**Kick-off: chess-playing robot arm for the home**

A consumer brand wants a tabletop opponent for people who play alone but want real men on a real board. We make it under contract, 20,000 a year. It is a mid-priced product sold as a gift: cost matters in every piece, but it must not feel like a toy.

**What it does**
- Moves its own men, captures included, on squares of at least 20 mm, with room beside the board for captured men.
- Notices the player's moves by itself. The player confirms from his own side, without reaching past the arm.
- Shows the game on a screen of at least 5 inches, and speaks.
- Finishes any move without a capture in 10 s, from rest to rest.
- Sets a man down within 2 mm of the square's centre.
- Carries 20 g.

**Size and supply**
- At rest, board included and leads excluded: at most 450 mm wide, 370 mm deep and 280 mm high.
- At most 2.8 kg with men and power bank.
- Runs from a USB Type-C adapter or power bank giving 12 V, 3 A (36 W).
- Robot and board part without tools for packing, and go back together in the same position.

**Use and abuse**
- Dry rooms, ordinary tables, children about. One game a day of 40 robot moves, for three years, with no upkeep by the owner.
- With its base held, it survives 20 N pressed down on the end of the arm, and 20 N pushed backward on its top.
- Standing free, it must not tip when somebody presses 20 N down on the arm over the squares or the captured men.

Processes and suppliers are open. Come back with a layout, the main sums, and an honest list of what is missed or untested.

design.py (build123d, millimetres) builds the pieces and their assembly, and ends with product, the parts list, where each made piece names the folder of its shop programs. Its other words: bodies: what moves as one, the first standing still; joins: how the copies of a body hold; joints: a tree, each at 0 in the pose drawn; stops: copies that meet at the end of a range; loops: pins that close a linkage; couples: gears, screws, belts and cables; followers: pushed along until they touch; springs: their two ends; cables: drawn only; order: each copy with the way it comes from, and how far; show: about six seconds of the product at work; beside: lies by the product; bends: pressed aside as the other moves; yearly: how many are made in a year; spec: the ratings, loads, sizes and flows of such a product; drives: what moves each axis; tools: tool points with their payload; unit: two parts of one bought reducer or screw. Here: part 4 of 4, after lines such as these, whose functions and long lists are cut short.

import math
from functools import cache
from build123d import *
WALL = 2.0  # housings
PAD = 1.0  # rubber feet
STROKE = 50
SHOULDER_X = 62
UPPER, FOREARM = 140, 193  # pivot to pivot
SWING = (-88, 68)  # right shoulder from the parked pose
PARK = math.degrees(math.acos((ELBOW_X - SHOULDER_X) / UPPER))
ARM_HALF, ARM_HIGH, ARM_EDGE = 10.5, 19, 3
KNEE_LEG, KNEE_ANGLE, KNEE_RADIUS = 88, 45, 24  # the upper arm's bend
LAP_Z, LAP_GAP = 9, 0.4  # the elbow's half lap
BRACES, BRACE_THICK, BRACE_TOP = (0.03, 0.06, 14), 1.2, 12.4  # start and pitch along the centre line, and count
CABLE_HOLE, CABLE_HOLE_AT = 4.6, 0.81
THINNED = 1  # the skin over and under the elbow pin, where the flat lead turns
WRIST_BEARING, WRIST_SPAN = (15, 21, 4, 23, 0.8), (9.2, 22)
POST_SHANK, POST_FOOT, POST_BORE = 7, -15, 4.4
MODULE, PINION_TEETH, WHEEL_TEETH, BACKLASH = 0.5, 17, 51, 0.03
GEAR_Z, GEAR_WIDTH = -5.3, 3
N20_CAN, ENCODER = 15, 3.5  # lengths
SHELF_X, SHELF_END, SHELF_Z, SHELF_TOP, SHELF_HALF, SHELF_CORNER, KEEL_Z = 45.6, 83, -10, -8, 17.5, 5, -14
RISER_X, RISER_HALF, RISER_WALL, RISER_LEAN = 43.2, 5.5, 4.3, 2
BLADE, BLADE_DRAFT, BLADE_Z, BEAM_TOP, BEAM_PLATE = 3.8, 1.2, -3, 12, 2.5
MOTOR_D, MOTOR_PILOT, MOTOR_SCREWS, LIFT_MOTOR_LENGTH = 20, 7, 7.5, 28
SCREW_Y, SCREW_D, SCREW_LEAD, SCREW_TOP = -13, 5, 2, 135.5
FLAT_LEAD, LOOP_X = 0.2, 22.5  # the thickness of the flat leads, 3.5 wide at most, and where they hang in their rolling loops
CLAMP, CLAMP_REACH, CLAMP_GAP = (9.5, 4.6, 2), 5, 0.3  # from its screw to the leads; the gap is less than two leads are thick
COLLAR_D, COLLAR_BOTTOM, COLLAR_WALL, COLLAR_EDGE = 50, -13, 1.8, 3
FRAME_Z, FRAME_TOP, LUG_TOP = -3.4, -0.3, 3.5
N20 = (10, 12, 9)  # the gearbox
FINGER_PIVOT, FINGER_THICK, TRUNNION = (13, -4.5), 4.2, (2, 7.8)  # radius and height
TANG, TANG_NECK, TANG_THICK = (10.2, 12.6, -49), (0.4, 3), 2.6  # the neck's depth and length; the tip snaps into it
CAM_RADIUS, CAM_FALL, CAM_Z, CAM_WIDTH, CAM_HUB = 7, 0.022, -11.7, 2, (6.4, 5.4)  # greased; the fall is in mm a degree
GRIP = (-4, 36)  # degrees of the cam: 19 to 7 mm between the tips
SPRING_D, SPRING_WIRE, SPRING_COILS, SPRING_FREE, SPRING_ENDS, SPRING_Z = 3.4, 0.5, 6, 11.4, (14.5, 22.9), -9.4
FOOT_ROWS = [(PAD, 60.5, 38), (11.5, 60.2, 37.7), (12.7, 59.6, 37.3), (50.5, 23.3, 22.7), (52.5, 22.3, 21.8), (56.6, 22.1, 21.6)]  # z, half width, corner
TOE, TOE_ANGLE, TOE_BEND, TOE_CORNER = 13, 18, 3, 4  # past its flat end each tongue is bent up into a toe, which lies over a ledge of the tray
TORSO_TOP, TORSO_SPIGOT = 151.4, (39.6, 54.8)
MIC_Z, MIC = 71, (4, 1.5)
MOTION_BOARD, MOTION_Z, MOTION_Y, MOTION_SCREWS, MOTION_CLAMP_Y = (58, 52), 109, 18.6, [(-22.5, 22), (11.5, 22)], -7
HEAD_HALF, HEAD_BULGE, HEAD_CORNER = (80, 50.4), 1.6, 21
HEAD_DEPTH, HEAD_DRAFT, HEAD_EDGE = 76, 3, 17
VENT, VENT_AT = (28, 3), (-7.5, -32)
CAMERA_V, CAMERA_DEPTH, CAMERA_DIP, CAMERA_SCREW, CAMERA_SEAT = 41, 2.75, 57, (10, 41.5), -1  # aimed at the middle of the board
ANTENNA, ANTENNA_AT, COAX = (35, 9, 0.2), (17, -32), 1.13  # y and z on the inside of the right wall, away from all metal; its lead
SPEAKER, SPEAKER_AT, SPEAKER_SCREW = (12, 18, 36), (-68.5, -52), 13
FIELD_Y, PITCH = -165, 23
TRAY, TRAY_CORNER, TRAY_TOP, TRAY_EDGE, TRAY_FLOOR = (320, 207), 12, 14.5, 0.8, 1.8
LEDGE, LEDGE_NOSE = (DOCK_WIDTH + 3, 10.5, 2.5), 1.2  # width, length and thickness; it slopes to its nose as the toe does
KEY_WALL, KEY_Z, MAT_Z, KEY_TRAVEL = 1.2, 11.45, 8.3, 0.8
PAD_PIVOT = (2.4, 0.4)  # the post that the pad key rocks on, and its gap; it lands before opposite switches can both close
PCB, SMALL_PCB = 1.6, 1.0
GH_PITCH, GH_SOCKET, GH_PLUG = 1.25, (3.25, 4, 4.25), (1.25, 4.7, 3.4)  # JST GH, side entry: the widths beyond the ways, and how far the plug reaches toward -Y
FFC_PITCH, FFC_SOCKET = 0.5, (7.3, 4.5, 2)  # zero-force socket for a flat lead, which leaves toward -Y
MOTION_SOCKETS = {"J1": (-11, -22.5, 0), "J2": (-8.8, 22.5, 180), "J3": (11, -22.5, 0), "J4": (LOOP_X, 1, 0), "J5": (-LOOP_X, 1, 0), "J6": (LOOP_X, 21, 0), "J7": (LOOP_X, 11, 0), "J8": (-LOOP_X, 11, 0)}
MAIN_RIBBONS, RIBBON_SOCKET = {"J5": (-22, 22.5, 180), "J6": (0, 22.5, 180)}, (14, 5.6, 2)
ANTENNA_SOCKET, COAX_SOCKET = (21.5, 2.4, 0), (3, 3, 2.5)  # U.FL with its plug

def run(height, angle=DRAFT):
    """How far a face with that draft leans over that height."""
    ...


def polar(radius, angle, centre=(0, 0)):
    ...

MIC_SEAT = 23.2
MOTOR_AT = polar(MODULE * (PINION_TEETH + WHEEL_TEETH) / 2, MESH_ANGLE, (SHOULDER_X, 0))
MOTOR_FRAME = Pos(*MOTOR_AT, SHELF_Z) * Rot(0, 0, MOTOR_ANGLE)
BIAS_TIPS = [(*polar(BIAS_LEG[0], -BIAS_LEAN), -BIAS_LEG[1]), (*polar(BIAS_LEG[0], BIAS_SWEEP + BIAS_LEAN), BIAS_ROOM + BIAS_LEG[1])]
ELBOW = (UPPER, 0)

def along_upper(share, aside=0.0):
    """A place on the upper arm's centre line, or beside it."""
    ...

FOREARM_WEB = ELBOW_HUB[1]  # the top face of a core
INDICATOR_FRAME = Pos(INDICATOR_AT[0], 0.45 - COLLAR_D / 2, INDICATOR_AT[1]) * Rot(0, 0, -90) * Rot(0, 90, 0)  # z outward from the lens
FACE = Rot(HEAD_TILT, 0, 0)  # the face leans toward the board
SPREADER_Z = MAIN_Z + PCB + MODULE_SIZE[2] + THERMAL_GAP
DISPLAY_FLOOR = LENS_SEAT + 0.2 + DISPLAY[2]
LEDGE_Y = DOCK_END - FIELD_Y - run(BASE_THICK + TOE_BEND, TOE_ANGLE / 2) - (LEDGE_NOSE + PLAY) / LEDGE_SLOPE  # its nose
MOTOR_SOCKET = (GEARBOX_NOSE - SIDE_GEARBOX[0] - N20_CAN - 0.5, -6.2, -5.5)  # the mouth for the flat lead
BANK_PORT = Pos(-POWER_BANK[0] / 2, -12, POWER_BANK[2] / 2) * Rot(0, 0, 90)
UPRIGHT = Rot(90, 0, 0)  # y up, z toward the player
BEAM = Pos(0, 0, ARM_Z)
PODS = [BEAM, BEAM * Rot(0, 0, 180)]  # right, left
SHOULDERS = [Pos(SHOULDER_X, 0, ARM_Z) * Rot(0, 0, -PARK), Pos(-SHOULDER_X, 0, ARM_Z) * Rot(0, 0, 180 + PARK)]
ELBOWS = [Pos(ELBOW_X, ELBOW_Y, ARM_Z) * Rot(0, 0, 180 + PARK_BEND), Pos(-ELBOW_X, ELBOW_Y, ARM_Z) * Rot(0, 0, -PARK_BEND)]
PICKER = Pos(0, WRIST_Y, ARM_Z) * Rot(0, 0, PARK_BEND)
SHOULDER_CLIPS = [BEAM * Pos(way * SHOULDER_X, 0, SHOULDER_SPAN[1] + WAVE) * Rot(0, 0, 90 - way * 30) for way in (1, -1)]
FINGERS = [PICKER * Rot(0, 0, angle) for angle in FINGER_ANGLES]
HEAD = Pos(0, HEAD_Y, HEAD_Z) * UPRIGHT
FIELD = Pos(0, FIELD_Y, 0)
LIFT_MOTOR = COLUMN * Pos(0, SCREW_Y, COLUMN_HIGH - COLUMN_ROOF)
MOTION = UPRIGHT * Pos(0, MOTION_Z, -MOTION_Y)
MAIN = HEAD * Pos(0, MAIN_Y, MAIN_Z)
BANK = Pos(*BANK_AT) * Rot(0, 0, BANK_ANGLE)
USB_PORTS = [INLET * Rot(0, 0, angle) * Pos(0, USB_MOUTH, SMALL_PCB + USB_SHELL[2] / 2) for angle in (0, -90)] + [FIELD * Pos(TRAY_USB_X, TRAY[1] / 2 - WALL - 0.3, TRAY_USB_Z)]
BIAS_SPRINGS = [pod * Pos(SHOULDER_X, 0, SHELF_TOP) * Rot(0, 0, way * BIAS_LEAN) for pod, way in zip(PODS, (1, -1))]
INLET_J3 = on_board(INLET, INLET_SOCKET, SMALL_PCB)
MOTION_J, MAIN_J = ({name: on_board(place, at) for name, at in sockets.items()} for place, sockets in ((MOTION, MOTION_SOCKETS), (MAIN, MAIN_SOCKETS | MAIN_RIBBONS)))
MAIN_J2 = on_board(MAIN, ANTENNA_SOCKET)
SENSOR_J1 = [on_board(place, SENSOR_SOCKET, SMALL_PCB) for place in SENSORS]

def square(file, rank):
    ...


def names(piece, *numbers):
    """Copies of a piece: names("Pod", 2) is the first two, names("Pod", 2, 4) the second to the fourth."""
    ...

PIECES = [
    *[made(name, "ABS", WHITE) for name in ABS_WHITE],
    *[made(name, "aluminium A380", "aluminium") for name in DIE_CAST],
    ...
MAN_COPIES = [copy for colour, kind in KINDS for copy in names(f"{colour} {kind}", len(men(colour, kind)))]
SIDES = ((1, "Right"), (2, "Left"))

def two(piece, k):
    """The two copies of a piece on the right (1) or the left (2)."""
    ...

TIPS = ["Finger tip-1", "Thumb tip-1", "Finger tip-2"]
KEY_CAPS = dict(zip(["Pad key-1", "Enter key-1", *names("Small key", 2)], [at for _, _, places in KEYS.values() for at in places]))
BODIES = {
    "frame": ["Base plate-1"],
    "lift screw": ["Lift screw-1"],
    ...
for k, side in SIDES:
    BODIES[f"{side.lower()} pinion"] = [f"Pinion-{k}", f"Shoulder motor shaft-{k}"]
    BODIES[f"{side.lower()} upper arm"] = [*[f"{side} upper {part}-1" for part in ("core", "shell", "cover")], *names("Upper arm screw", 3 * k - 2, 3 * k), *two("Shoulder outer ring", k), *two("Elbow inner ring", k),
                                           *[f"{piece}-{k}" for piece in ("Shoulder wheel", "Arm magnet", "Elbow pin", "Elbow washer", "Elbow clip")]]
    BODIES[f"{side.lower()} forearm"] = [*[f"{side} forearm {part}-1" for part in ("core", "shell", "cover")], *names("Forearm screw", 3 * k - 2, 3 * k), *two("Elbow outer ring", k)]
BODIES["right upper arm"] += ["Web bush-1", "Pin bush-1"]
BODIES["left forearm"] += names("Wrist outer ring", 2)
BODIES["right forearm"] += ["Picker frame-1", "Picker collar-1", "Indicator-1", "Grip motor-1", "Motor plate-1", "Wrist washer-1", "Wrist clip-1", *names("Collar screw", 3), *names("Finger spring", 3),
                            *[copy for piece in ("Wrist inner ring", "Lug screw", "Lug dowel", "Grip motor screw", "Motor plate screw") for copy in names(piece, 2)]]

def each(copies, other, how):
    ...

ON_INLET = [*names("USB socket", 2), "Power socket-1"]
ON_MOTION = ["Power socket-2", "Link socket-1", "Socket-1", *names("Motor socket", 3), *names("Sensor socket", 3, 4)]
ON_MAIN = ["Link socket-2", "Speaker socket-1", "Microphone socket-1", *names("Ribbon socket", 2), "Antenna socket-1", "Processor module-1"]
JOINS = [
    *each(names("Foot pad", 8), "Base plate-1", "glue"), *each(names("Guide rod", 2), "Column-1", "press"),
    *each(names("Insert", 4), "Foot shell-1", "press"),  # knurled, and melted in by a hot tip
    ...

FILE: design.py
for k, side in SIDES:
    JOINS += [*each([*two("Shoulder outer ring", k), f"Elbow pin-{k}"], f"{side} upper core-1", "press"), *each(two("Elbow outer ring", k), f"{side} forearm core-1", "press"),
              [f"Shoulder wheel-{k}", f"{side} upper core-1", "glue"], [f"Arm magnet-{k}", f"{side} upper core-1", "glue"], [f"Pinion-{k}", f"Shoulder motor shaft-{k}", "glue"], [f"Sensor socket-{k}", f"Sensor board-{k}", "solder"],
              [f"Shoulder clip-{k}", f"Shoulder post-{k}", "snap"], [f"Elbow clip-{k}", f"Elbow pin-{k}", "snap"], [f"Bushing clip-{k}", f"Ball bushing-{k}", "snap"]]

UP, BELOW, FRONT, REAR = [0, 0, 1], [0, 0, -1], [0, -1, 0], [0, 1, 0]


def spot(place, *point):
    """A point of a placed piece, in the product's frame."""
    return [round(v, 3) for v in (place * Pos(*point)).position]


def way(place, *direction):
    return [round(v, 5) for v in (place * Pos(*direction)).position - place.position]


def hinge(name, on_body, moves, place, axis=UP, **more):
    return {"name": name, "type": "hinge", "on": on_body, "moves": moves, "at": spot(place), "axis": axis, **more}


def shoulders_for(x, y):
    """The two shoulder angles that bring the picker over a point of the table."""
    def right(x):
        far = math.hypot(x - SHOULDER_X, y)
        return math.degrees(math.atan2(y, x - SHOULDER_X) + math.acos((UPPER**2 + far**2 - FOREARM**2) / (2 * UPPER * far))) + PARK

    return {"right shoulder": round(right(x), 2), "left shoulder": round(-right(-x), 2)}


PICK = 47  # the lift's travel down to a pawn, and less by as much as another man's lowest ring is higher; raised again, each clears the king by 5 or more
PAWN_GRIP, CARRY_RADIUS = 33, 240  # the cam's turn that grips a pawn, and the arc that it is carried on
CARRY_TURN = 2 * math.degrees(math.asin(PITCH / CARRY_RADIUS))
CARRY_CENTRE = (square(4, 6)[0] + math.sqrt(CARRY_RADIUS**2 - PITCH**2), square(4, 6)[1])
CLEARED = 43  # a shoulder has its whole swing only once the other has come this far forward
JOINTS = [
    {"name": "lift", "type": "slide", "on": "frame", "moves": "beam", "at": spot(BEAM), "axis": UP, "range": [-STROKE, 0], "after": shoulders_for(*square(4, 3))},
    hinge("lift screw", "frame", "lift screw", LIFT_MOTOR),
    hinge("right shoulder", "beam", "right upper arm", SHOULDERS[0], range=list(SWING), after={"left shoulder": CLEARED}),
    hinge("left shoulder", "beam", "left upper arm", SHOULDERS[1], range=[-SWING[1], -SWING[0]], after={"right shoulder": -CLEARED}),
    *[hinge(f"{side.lower()} pinion", "beam", f"{side.lower()} pinion", PODS[k - 1] * Pos(*MOTOR_AT, GEAR_Z)) for k, side in SIDES],
    *[hinge(f"{side.lower()} elbow", f"{side.lower()} upper arm", f"{side.lower()} forearm", ELBOWS[k - 1] * Pos(0, 0, LAP_Z)) for k, side in SIDES],
    hinge("grip", "right forearm", "grip cam", PICKER * Pos(0, 0, CAM_Z), range=list(GRIP)),
    *[hinge(f"finger {k}", "right forearm", f"finger {k}", place * Pos(FINGER_PIVOT[0], 0, FINGER_PIVOT[1]), way(place, 0, 1, 0), range=[-2, 8]) for k, place in enumerate(FINGERS, 1)],
    # The pad key also rocks, to press one of its four switches alone
    *[{"name": cap.lower(), "type": "slide", "on": "frame", "moves": cap.lower(), "at": spot(FIELD, *at, KEY_Z), "axis": UP, "range": [-PAD_PIVOT[1] if cap == "Pad key-1" else -KEY_TRAVEL, 0],
       "holds_by": ["Key mat-1", cap]} for cap, at in KEY_CAPS.items()],
    # The pawn has no joint: its magnet holds it on the board, and the fingers carry it along this path
    {"name": "pawn", "type": "turn-slide", "on": "frame", "moves": "pawn", "at": [*CARRY_CENTRE, TRAY_TOP], "axis": UP, "range": {"slide": [0, PICK], "turn": [0, CARRY_TURN]}, "loose": True},
]


def put(copies, direction, travel=30, **more):
    return {"put": [copies] if isinstance(copies, str) else copies, "from": direction, "travel": travel, **more}


def group(name, first, *steps):
    return {"group": name, "steps": [{"put": [first] if isinstance(first, str) else first}, *steps]}


def rings(pivot, k):
    return [f"{pivot} inner ring-{k}", f"{pivot} outer ring-{k}"]


def drive_steps(k):
    return [
        group(f"sensor {k}", f"Sensor board-{k}", put(f"Sensor socket-{k}", BELOW)), put(f"@sensor {k}", UP), put(two("Sensor screw", k), UP),
        group(f"motor {k}", [f"Shoulder motor-{k}", f"Shoulder motor shaft-{k}"], put(f"Pinion-{k}", UP)),
        put(f"@motor {k}", way(PODS[k - 1] * MOTOR_FRAME, 0, 1, 0)), put(two("Shoulder motor screw", k), BELOW),
    ]


def upper_arm_steps(k, side):
    """The arm goes on swung right forward, where its bias spring is slack, and winds it as it is turned back."""
    return [
        group(f"upper arm {k}", f"{side} upper core-1", put([*rings("Shoulder", 2 * k - 1), f"Arm magnet-{k}"], BELOW), put(rings("Shoulder", 2 * k), UP), put(f"Elbow pin-{k}", UP),
              *([put(["Web bush-1", "Pin bush-1"], UP)] if k == 1 else []), put(f"{side} upper cover-1", BELOW), put(f"Shoulder wheel-{k}", BELOW)),
        put(f"{side} bias spring-1", UP), put(f"Pod lid-{k}", UP, 40), put(f"@upper arm {k}", UP, 40), put(f"Shoulder washer-{k}", UP), put(f"Shoulder clip-{k}", way(SHOULDER_CLIPS[k - 1], -1, 0, 0), 20),
        put(f"{side} upper shell-1", UP), put(names("Upper arm screw", 3 * k - 2, 3 * k), BELOW),
        put(f"Shoulder hood-{k}", UP), put(f"Pod-{k}", BELOW), put([f"Pod screw-{k}", f"Lid screw-{k}"], BELOW, 40),
    ]


def forearm_steps(k, side):
    wrist = [put(names("Lug dowel", 2), BELOW)] if k == 1 else [put(rings("Wrist", 1), BELOW), put(rings("Wrist", 2), UP)]
    return [
        group(f"forearm {k}", f"{side} forearm core-1", put(rings("Elbow", 2 * k - 1), BELOW), put(rings("Elbow", 2 * k), UP), *wrist),
        put(f"@forearm {k}", UP), put(f"Elbow washer-{k}", UP), put(f"Elbow clip-{k}", UP),
    ]


SPIGOT_LIFT = FOOT_ROWS[-1][0] - TORSO_SPIGOT[1] + 0.1  # frees a torso shell from the foot's neck
DOCK_TILT = 6  # between tray and foot, about the ledges; it lifts the pins out of the tongues
UNDER_PICKER = ("Black queen-1", "Black king-1")
ORDER = [
    {"put": ["Base plate-1"]},
    group("column", "Column-1", put(["Lift motor-1", "Lift screw-1"], BELOW, 140), put(names("Lift motor screw", 2), UP), put(names("Guide rod", 2), UP)),
    put("@column", UP), put(names("Column screw", 3), BELOW),
    group("inlet", "Inlet board-1", put(ON_INLET, UP)),
    group("foot", "Foot shell-1", put(names("Insert", 4), BELOW), put("@inlet", BELOW), put(names("Inlet screw", 2), BELOW)),
    put("@foot", UP, 140), put(names("Base screw", 4), BELOW), put(names("Foot pad", 8), BELOW),
    *[group(f"bushing {k}", f"Ball bushing-{k}", put(f"Bushing clip-{k}", UP)) for k in (1, 2)],
    group("beam", "Shoulder beam-1", put("@bushing 1", UP, 50), put("@bushing 2", UP, 50), put(names("Shoulder post", 2) + ["Home magnet-1"], UP), put("Cable bush-1", BELOW), *drive_steps(1), *drive_steps(2)),
    put("@beam", UP, 50), put("Lift nut-1", UP), put(names("Nut screw", 2), UP), put("Neck bracket-1", UP), put(names("Rod screw", 2), UP),
    # The flat leads are latched into the motion board and clamped on the bench; the foot's leads and the head link are plugged in from the open front
    group("motion", "Motion board-1", put(ON_MOTION, FRONT)),
    group("back", "Torso rear-1", put("@motion", FRONT, 40), put(names("Motion board screw", 2) + names("Lead clamp", 2), FRONT), put(names("Board clamp screw", 2), FRONT)),
    {"put": ["@back"], "path": [[0, 0, SPIGOT_LIFT], [0, 60, 0]]},
    {"put": names("Lead clamp", 3, 4), "path": [[0, 0, 2], [0, -30, 0]]}, put(names("Beam clamp screw", 2), UP),
    # The grip's lead has no plug: its bare end is passed through post, web and elbow pin before each shell goes on
    *upper_arm_steps(*SIDES[0]), *upper_arm_steps(*SIDES[1]),
    group("chest", "Torso front-1", put("Microphone-1", REAR)),
    {"put": ["@chest"], "path": [[0, 0, SPIGOT_LIFT], [0, -60, 0]]}, put(names("Torso screw", 2), REAR),
    *forearm_steps(*SIDES[0]), *forearm_steps(*SIDES[1]),
    put("Left forearm cover-1", BELOW),
    group("grip motor", ["Grip motor-1", "Grip shaft-1"], put("Motor plate-1", BELOW), put(names("Grip motor screw", 2), BELOW), put("Grip cam-1", BELOW)),
    group("picker", "Picker frame-1", put("@grip motor", BELOW, 40), put(names("Motor plate screw", 2), BELOW)),
    put("@picker", BELOW, 40), put(names("Lug screw", 2), BELOW), put("Wrist washer-1", UP), put("Wrist clip-1", UP),
    put("Left forearm shell-1", UP), put("Right forearm shell-1", UP, 40), put("Right forearm cover-1", BELOW), put(names("Forearm screw", 6), BELOW),
    *[group(f"finger {k}", f"Finger-{k}", put(f"Finger spring-{k}", way(place, 1, 0, 0))) for k, place in enumerate(FINGERS, 1)],
    group("collar", "Picker collar-1", {"put": ["Indicator-1"], "path": [way(PICKER * INDICATOR_FRAME, 0, 0, -2.2), [0, 0, 15]]}, *[put(f"@finger {k}", UP, 60) for k in (1, 2, 3)], put(TIPS, BELOW)),
    put("@collar", BELOW, 14), put(names("Collar screw", 3), BELOW),
    put("Head shell-1", UP, 40), put(names("Neck screw", 4), FRONT, 80),
    {"put": ["Antenna-1"], "path": [[-5, 0, 0], [0, -70, 0]]},  # its lead is plugged in before the spreader goes on
    group("main", "Main board-1", put(ON_MAIN, FRONT), put("Thermal pad-1", FRONT)),
    put("@main", FRONT, 90), put(names("Main board screw", 4), FRONT, 90), put("Heat spreader-1", FRONT, 90), put(names("Spreader screw", 2), FRONT, 90), put("Speaker-1", FRONT, 90), put(names("Speaker screw", 2), FRONT, 90),
    group("face", "Face frame-1", put("Display-1", FRONT), put("Face lens-1", FRONT), put("Camera-1", REAR), put(names("Camera screw", 2), REAR)),
    put("@face", FRONT), put(names("Head screw", 4), REAR, 90),
    group("keys", "Key mat-1", put(list(KEY_CAPS), UP)),
    group("keypad", "Keypad board-1", put("USB socket-3", UP)),
    group("tray", "Tray-1", put("@keys", BELOW), put("@keypad", BELOW), put(names("Keypad screw", 4), BELOW), put("Steel sheet-1", UP), put("Playing board-1", UP),
          put("Tray bottom-1", BELOW), put(names("Tray screw", 14), BELOW), put(names("Tray pad", 8), BELOW)),
    # The tray is laid on the tongues short of the foot and pushed home: its ledges slide under the toes, and its pins drop in
    {"put": ["@tray"], "turn": {"at": spot(FIELD, 0, LEDGE_Y, PAD + LEDGE_NOSE), "axis": [1, 0, 0], "angle": DOCK_TILT}, "path": [[0, -TOE, 0], [0, 0, 10], [0, -60, 0]]},
    *[group(man, man, *[put(f"{part}-{k}", BELOW, 5) for part in ("Man magnet", "Man plug", "Felt")]) for k, man in enumerate(MAN_COPIES, 1)],
    *[{"put": [f"@{man}"], "path": [[0, 0, 5], [0, -200, 0]]} for man in UNDER_PICKER],
    *[put(f"@{man}", UP, 5) for man in MAN_COPIES if man not in UNDER_PICKER],
    put("Power bank-1", UP), put("Supply plug-2", way(BANK * BANK_PORT, 0, 1, 0), 10), put(["Supply plug-1", "Tray plug-2"], REAR, 10), put("Tray plug-1", [1, 0, 0], 10),
]


def carried(share):
    """The pose of arms and pawn that far along the pawn's move."""
    turn = share * CARRY_TURN
    return shoulders_for(*polar(CARRY_RADIUS, 180 - CARRY_TURN / 2 + turn, CARRY_CENTRE)) | {"pawn.turn": round(turn, 3)}


SHOW = [  # The player confirms, and Black plays e7-e5
    {"move": {"enter key-1": -KEY_TRAVEL}, "seconds": 0.1},
    {"move": {"enter key-1": 0}, "seconds": 0.1},
    {"move": shoulders_for(*square(0, 2)), "seconds": 0.9},  # the camera reads the board before and after this swing, as the parked picker hides d8 and e8
    {"move": shoulders_for(*square(4, 7)), "seconds": 0.8},
    {"move": {"lift": -PICK}, "seconds": 0.8, "steady": True},
    {"move": {"grip": PAWN_GRIP}, "seconds": 0.3},
    {"move": {"lift": 0, "pawn.slide": PICK}, "seconds": 0.8, "steady": True},
    *[{"move": carried(k / 5), "seconds": 0.15, "steady": True} for k in range(1, 6)],
    {"move": {"lift": -PICK, "pawn.slide": 0}, "seconds": 0.8, "steady": True},
    {"move": {"grip": 0}, "seconds": 0.3},
    {"move": {"lift": 0}, "seconds": 0.8, "steady": True},
    {"move": {"right shoulder": 0, "left shoulder": 0}, "seconds": 0.6},
]


def lead(d, finish, *legs, radius=3):
    """A cable through the corners of its legs, each (body, place, points), with bends of over three diameters' radius."""
    corners = [(body, (place * Pos(*point)).position) for body, place, points in legs for point in points]
    ways = [(b - a).normalized() for (_, a), (_, b) in zip(corners, corners[1:])]
    through = [(*corners[0], ways[0])]
    for (body, corner), before, after in zip(corners[1:], ways, ways[1:]):
        reach = max(max(3.1 * d, radius) * math.tan(math.radians(before.get_angle(after)) / 2), 0.6)
        through += [(body, corner - before * reach, before), (body, corner + after * reach, after)]
    through.append((*corners[-1], ways[-1]))
    return {"d": d, "finish": finish, "through": [[body, [round(v, 2) for v in point], [round(v, 3) for v in heading.normalized()]] for body, point, heading in through]}


def twin(d, *legs):
    """Two wires side by side."""
    return [lead(d, finish, *[(body, Pos(*[way * 0.36 * d] * 3) * place, points) for body, place, points in legs]) for way, finish in ((1, "red plastic"), (-1, "black plastic"))]


def fixed(*points):
    return ("frame", Pos(), points)


def plug(socket, straight, last=False):
    """The leg that leaves a JST GH plug straight, or with last the one that ends in it."""
    points = [(0, -GH_PLUG[1], GH_SOCKET[2] / 2), (0, -GH_PLUG[1] - straight, GH_SOCKET[2] / 2)]
    return ("frame", socket, points[::-1] if last else points)


def usb_end(port, straight, last=False):
    points = [(0, 23, 0), (0, 23 + straight, 0)]
    return ("frame", port, points[::-1] if last else points)


def flat_lead(socket, lane, *legs):
    """From the motion board, over the sockets below it and under its clamp, down in a rolling loop, and up under the beam's clamp, where it is folded onto the blade.

    The leads lie one on another, and are drawn side by side in lanes."""
    x, y, _ = MOTION_SOCKETS[socket]
    x, mouth, clamp = x + math.copysign(LANE, x) * lane, y - FFC_SOCKET[1] / 2, MOTION_CLAMP_Y + CLAMP[1] / 2
    level, over, under = PCB + FFC_SOCKET[2] / 2, PCB + FFC_SOCKET[2] + 0.5, PCB + CLAMP_GAP / 2
    down = [(x, mouth, level), (x, mouth - 1, level)] + [(x, mouth - 3, over), (x, clamp + 2.8, over)] * (y > MOTION_SOCKETS["J4"][1]) + [(x, clamp + 0.8, under), (x, LOOP_Z - MOTION_Z, under)]
    cable = lead(FLAT_LEAD, "#e8e8f0 plastic", ("frame", MOTION, down))
    radius, y = (MOTION_Y - under - BESIDE_BLADE) / 2, (MOTION_Y - under + BESIDE_BLADE) / 2
    cable["through"].append(["frame", [x, round(y, 2), round(LOOP_Z - radius, 2)], FRONT])
    up = ("beam", BEAM, [(x, BESIDE_BLADE, 0), (x, BESIDE_BLADE, ON_BLADE), (x, LANE * lane, ON_BLADE)])
    cable["through"] += lead(FLAT_LEAD, "", up, *legs, radius=0)["through"]
    return cable


def down_riser(x, lane, z):
    """Along the right blade in a lane, folded aside on the riser, and down its flank through the shelf."""
    side = 1 if lane > 0 else -1
    return [(x, LANE * lane, ON_BLADE), (x, side * RISER_HALF, ON_BLADE), (x, side * (RISER_HALF + 1.3), SHELF_TOP + 2), (x, side * (RISER_HALF + 1.3), z)]


def shoulder_leads(k, side, motor, sensor):
    pod, (x, y, z), under = PODS[k - 1], MOTOR_SOCKET, SHELF_Z - 2
    return [
        flat_lead(motor, side, ("beam", pod, down_riser(46.3, 1, under)), ("beam", pod * MOTOR_FRAME, [(x, y, z + 1.5), (x, y, z)])),
        flat_lead(sensor, -side, ("beam", pod, [*down_riser(45.7, -1, under), (68, -7.5, under), (74, -4.5, under), (86.9, -4.5, under), (86.9, -9, under)]),
                  ("beam", SENSOR_J1[k - 1], [(0, y, FFC_SOCKET[2] / 2) for y in (-7, -FFC_SOCKET[1] / 2)])),
    ]


LANE, LOOP_Z, BESIDE_BLADE = 1.1, 98, 2.7
ON_BLADE, OVER_BRACES, UNDER_PIN, OVER_PIN = BEAM_TOP + CLAMP_GAP / 2, BRACE_TOP + 2, THINNED + 0.3, ARM_HIGH - THINNED - 0.25
ANTENNA_FEED = HEAD_HALF[0] - WALL - run(ANTENNA_AT[1], HEAD_DRAFT) - 2 * ANTENNA[2]  # where its lead is soldered on
GRIP_LEAD = [  # in post and pin it is slit into strips, which share the twist; it stands on edge round the upper arm's bend
    ("beam", PODS[0], [*down_riser(46.9, 0, POST_FOOT - 2.5), (SHOULDER_X, 0, POST_FOOT - 2.5), (SHOULDER_X, 0, POST_FOOT)]),
    ("right upper arm", SHOULDERS[0], [*[(*polar(radius, KNEE_ANGLE), OVER_BRACES) for radius in (0, 12)], *[(*along_upper(share / 100, 3.8), OVER_BRACES) for share in (17, 39, 43, 47, 51, 55, 59, 76)],
                                       *[(*along_upper(CABLE_HOLE_AT), z) for z in (OVER_BRACES, UNDER_PIN)], (*ELBOW, UNDER_PIN)]),
    ("right forearm", ELBOWS[0], [(0, 0, OVER_PIN), (10, 0, OVER_PIN), (26, 4.4, FOREARM_WEB + 1), (FOREARM - 18, 4.4, FOREARM_WEB + 1), (FOREARM - 18, 4.4, 28.4), (FOREARM - 2, 0, 28.4),
                                  (FOREARM - 2, 0, FRAME_Z + N20[2] + N20_CAN + ENCODER)]),
]
# Rails, and what carries them:
#   12 V 3 A   power bank or adapter -> supply lead -> inlet board (USB PD sink, fuse, surge diode) -> power harness, three wires a pole -> motion board
#   12 V 2 A   motor rail on the motion board, behind a switch that the controller must hold on; it drops on a fault or a watchdog reset. There is no stop button and no brake.
#   12 V 0.8 A head link -> main board, whose converter gives 5 V 1.7 A to the processor module, display and amplifier
#   5 V 30 mA  regulator on the inlet board -> the tray's lead -> keypad board; the tray's data lines come back in the power harness and the head link
#   3.3 V      regulators on the motion board (controller, encoders, home switches, indicator), the main board (camera, microphone) and the keypad board; the PD sink makes its own behind a resistor
# Drives and sensors, each on one lead to the motion board, whose bridges limit their current. Every lead is wired pin for pin:
#   lift motor and encoder: U3, 0.53 A for lifting and less on the way down, J3, six wires       its home switch: a Hall switch on the board
#   right and left shoulder motors and encoders: U4 and U5, 0.49 A, J4 and J5, 6-way flat leads       their home switches: J7 and J8, 4-way flat leads
#   grip motor, encoder and indicator: U6, 0.49 A, J6, a 6-way flat lead       it is homed on the cam's open stop, where the encoder stands still
# The shoulders' loops close on the motors' encoders, with the teeth held on one flank by the bias springs; the camera maps each robot's squares once it is built.
# Main board: J1 head link, J2 antenna (coaxial), J3 speaker, J4 microphone, J5 display, J6 camera. The other round leads are bundles of AWG 28 wire, 0.8 across.
CABLES = [
    lead(3.6, "white plastic", usb_end(USB_PORTS[0], 21), fixed((58, 122, 41), (124, 156, 14)), usb_end(BANK * BANK_PORT, 22, True), radius=25),
    lead(3, "black plastic", usb_end(USB_PORTS[1], 36.6), usb_end(USB_PORTS[2], 6, True), radius=28),
    lead(3, "red plastic", plug(INLET_J3, 3), fixed((14, 16.5, 8.5), (-3.5, 12.8, 9), (-3.5, 12.8, 57)), plug(MOTION_J["J1"], 10, True)),
    lead(2.4, "red plastic", ("frame", LIFT_MOTOR, [(2.5, 8.6, 1 - LIFT_MOTOR_LENGTH), (3.5, 19, 1 - LIFT_MOTOR_LENGTH)]), fixed((3.5, 12.8, 26), (3.5, 12.8, 57)), plug(MOTION_J["J3"], 10, True)),
    lead(2.4, "grey plastic", plug(MOTION_J["J2"], 6), fixed((-1, 6, 148.5), (0, 6, 164)), plug(MAIN_J["J1"], 3.5, True)),
    *shoulder_leads(1, 1, "J4", "J7"),
    *shoulder_leads(2, -1, "J5", "J8"),
    flat_lead("J6", 0, *GRIP_LEAD),
    *twin(0.5, ("right forearm", PICKER * INDICATOR_FRAME, [(0, 0, -COLLAR_WALL - 1.6), (0, 0, -6)]), ("right forearm", PICKER, [(-1.6, -13, -7.2), (-5.6, -6, -7.2), (-5.6, 0, -7.2), (-5.6, 0, FRAME_Z + N20[2] + N20_CAN)])),
    *twin(0.8, ("frame", UPRIGHT, [(x, MIC_Z, MIC_SEAT - MIC[1] - 0.7) for x in (1, 10)]), fixed((10, -22.5, 90), (10, -22.5, 145), (10, -3, 145), (10, -3, 163), (28, 2, 168)), plug(MAIN_J["J4"], 5, True)),
    *twin(1, plug(MAIN_J["J3"], 7), ("frame", HEAD, [(-44, -22, -48), (-52, VENT_AT[0], -40), (SPEAKER_AT[0] + SPEAKER[0] / 2, VENT_AT[0], -40)])),
    lead(COAX, "black plastic", ("frame", MAIN_J2, [(x, 0, COAX_SOCKET[2] - COAX) for x in (COAX_SOCKET[0] / 2, 12)]),
         ("frame", HEAD, [*[(x, ANTENNA_AT[0], SPREADER_Z - COAX_SOCKET[2]) for x in (46, 62)], *[(x, *ANTENNA_AT) for x in (62, ANTENNA_FEED)]])),
    lead(0.2, "#b87820 plastic", ("frame", MAIN, [(MAIN_RIBBONS["J5"][0], y, PCB + 1) for y in (25.3, 32)]), ("frame", HEAD, [(MAIN_RIBBONS["J5"][0], 39, -40)]), ("frame", HEAD * FACE, [(MAIN_RIBBONS["J5"][0], 10, z) for z in (-16, -DISPLAY_FLOOR)])),
    lead(0.2, "#b87820 plastic", ("frame", MAIN, [(MAIN_RIBBONS["J6"][0], y, PCB + 1) for y in (25.3, 32)]), ("frame", HEAD, [(0, 39, -20), (0, CAMERA_SCREW[1], CAMERA_SEAT - 2.5)])),
]

HAND = 20  # newtons of a push with the foot held: about one and a half times the weight of the robot without its tray

product = {
    "name": "Chess robot with a five-bar arm",
    "yearly": 20000,
    "pieces": {name: entry for piece in PIECES for name, entry in piece.items()},
    "bodies": BODIES,
    "joins": JOINS,
    "joints": JOINTS,
    "stops": [{"joint": "grip", "at": end, "between": ["Grip cam-1", "Picker collar-1"]} for end in GRIP],
    "loops": [{"between": ["left forearm", "right forearm"], "at": spot(PICKER, 0, 0, sum(WRIST_SPAN) / 2), "axis": UP}],
    "couples": [
        {"follows": "lift screw", "drive": "lift", "ratio": -360 / SCREW_LEAD, "between": ["Lift screw-1", "Lift nut-1"], "unit": True},
        *[{"follows": f"{side.lower()} pinion", "drive": f"{side.lower()} shoulder", "ratio": -WHEEL_TEETH / PINION_TEETH, "between": [f"Pinion-{k}", f"Shoulder wheel-{k}"]} for k, side in SIDES],
    ],
    "followers": [{"joint": f"finger {k}", "between": [f"Finger-{k}", "Grip cam-1"], "toward": 1} for k in (1, 2, 3)],
    "bends": [["Key mat-1", cap] for cap in KEY_CAPS],
    "springs": [{"copy": f"Finger spring-{k}", "from": [f"finger {k}", spot(place, SPRING_ENDS[0], 0, SPRING_Z)], "to": ["right forearm", spot(place, SPRING_ENDS[1], 0, SPRING_Z)]} for k, place in enumerate(FINGERS, 1)]
    + [{"copy": f"{side} bias spring-1", **{end: [body, spot(place, x, hand * y, z)] for end, body, (x, y, z) in zip(("from", "to"), ("beam", f"{side.lower()} upper arm"), BIAS_TIPS)}}
       for (_, side), place, hand in zip(SIDES, BIAS_SPRINGS, (1, -1))],
    "drives": [
        {"joint": "lift", "by": ["Lift motor-1", "Lift screw-1"], "rated": 20, "peak": 35, "speed": 60},  # without current, the motor's own friction holds the arms up
        *[{"joint": f"{side.lower()} shoulder", "by": [f"Shoulder motor-{k}", f"Shoulder motor shaft-{k}"], "rated": 0.35, "peak": 0.6, "speed": 120} for k, side in SIDES],
        {"joint": "grip", "by": ["Grip motor-1", "Grip shaft-1"], "rated": 0.12, "peak": 0.3, "speed": 380},
    ],
    "tools": [{"on": "Picker collar-1", "at": spot(PICKER, 0, 0, TANG[2]), "payload_kg": 0.02}],
    "cables": CABLES,
    "order": ORDER,
    "show": SHOW,
    "beside": ["Power bank-1", "Supply plug-2"],
    "spec": {
        "grams": 2500,
        "volts": 12,
        "watts": 36,
        "loads": [{"on": "Picker frame-1", "newtons": HAND, "way": BELOW}, {"on": "Head shell-1", "newtons": HAND, "way": REAR}],
    },
}
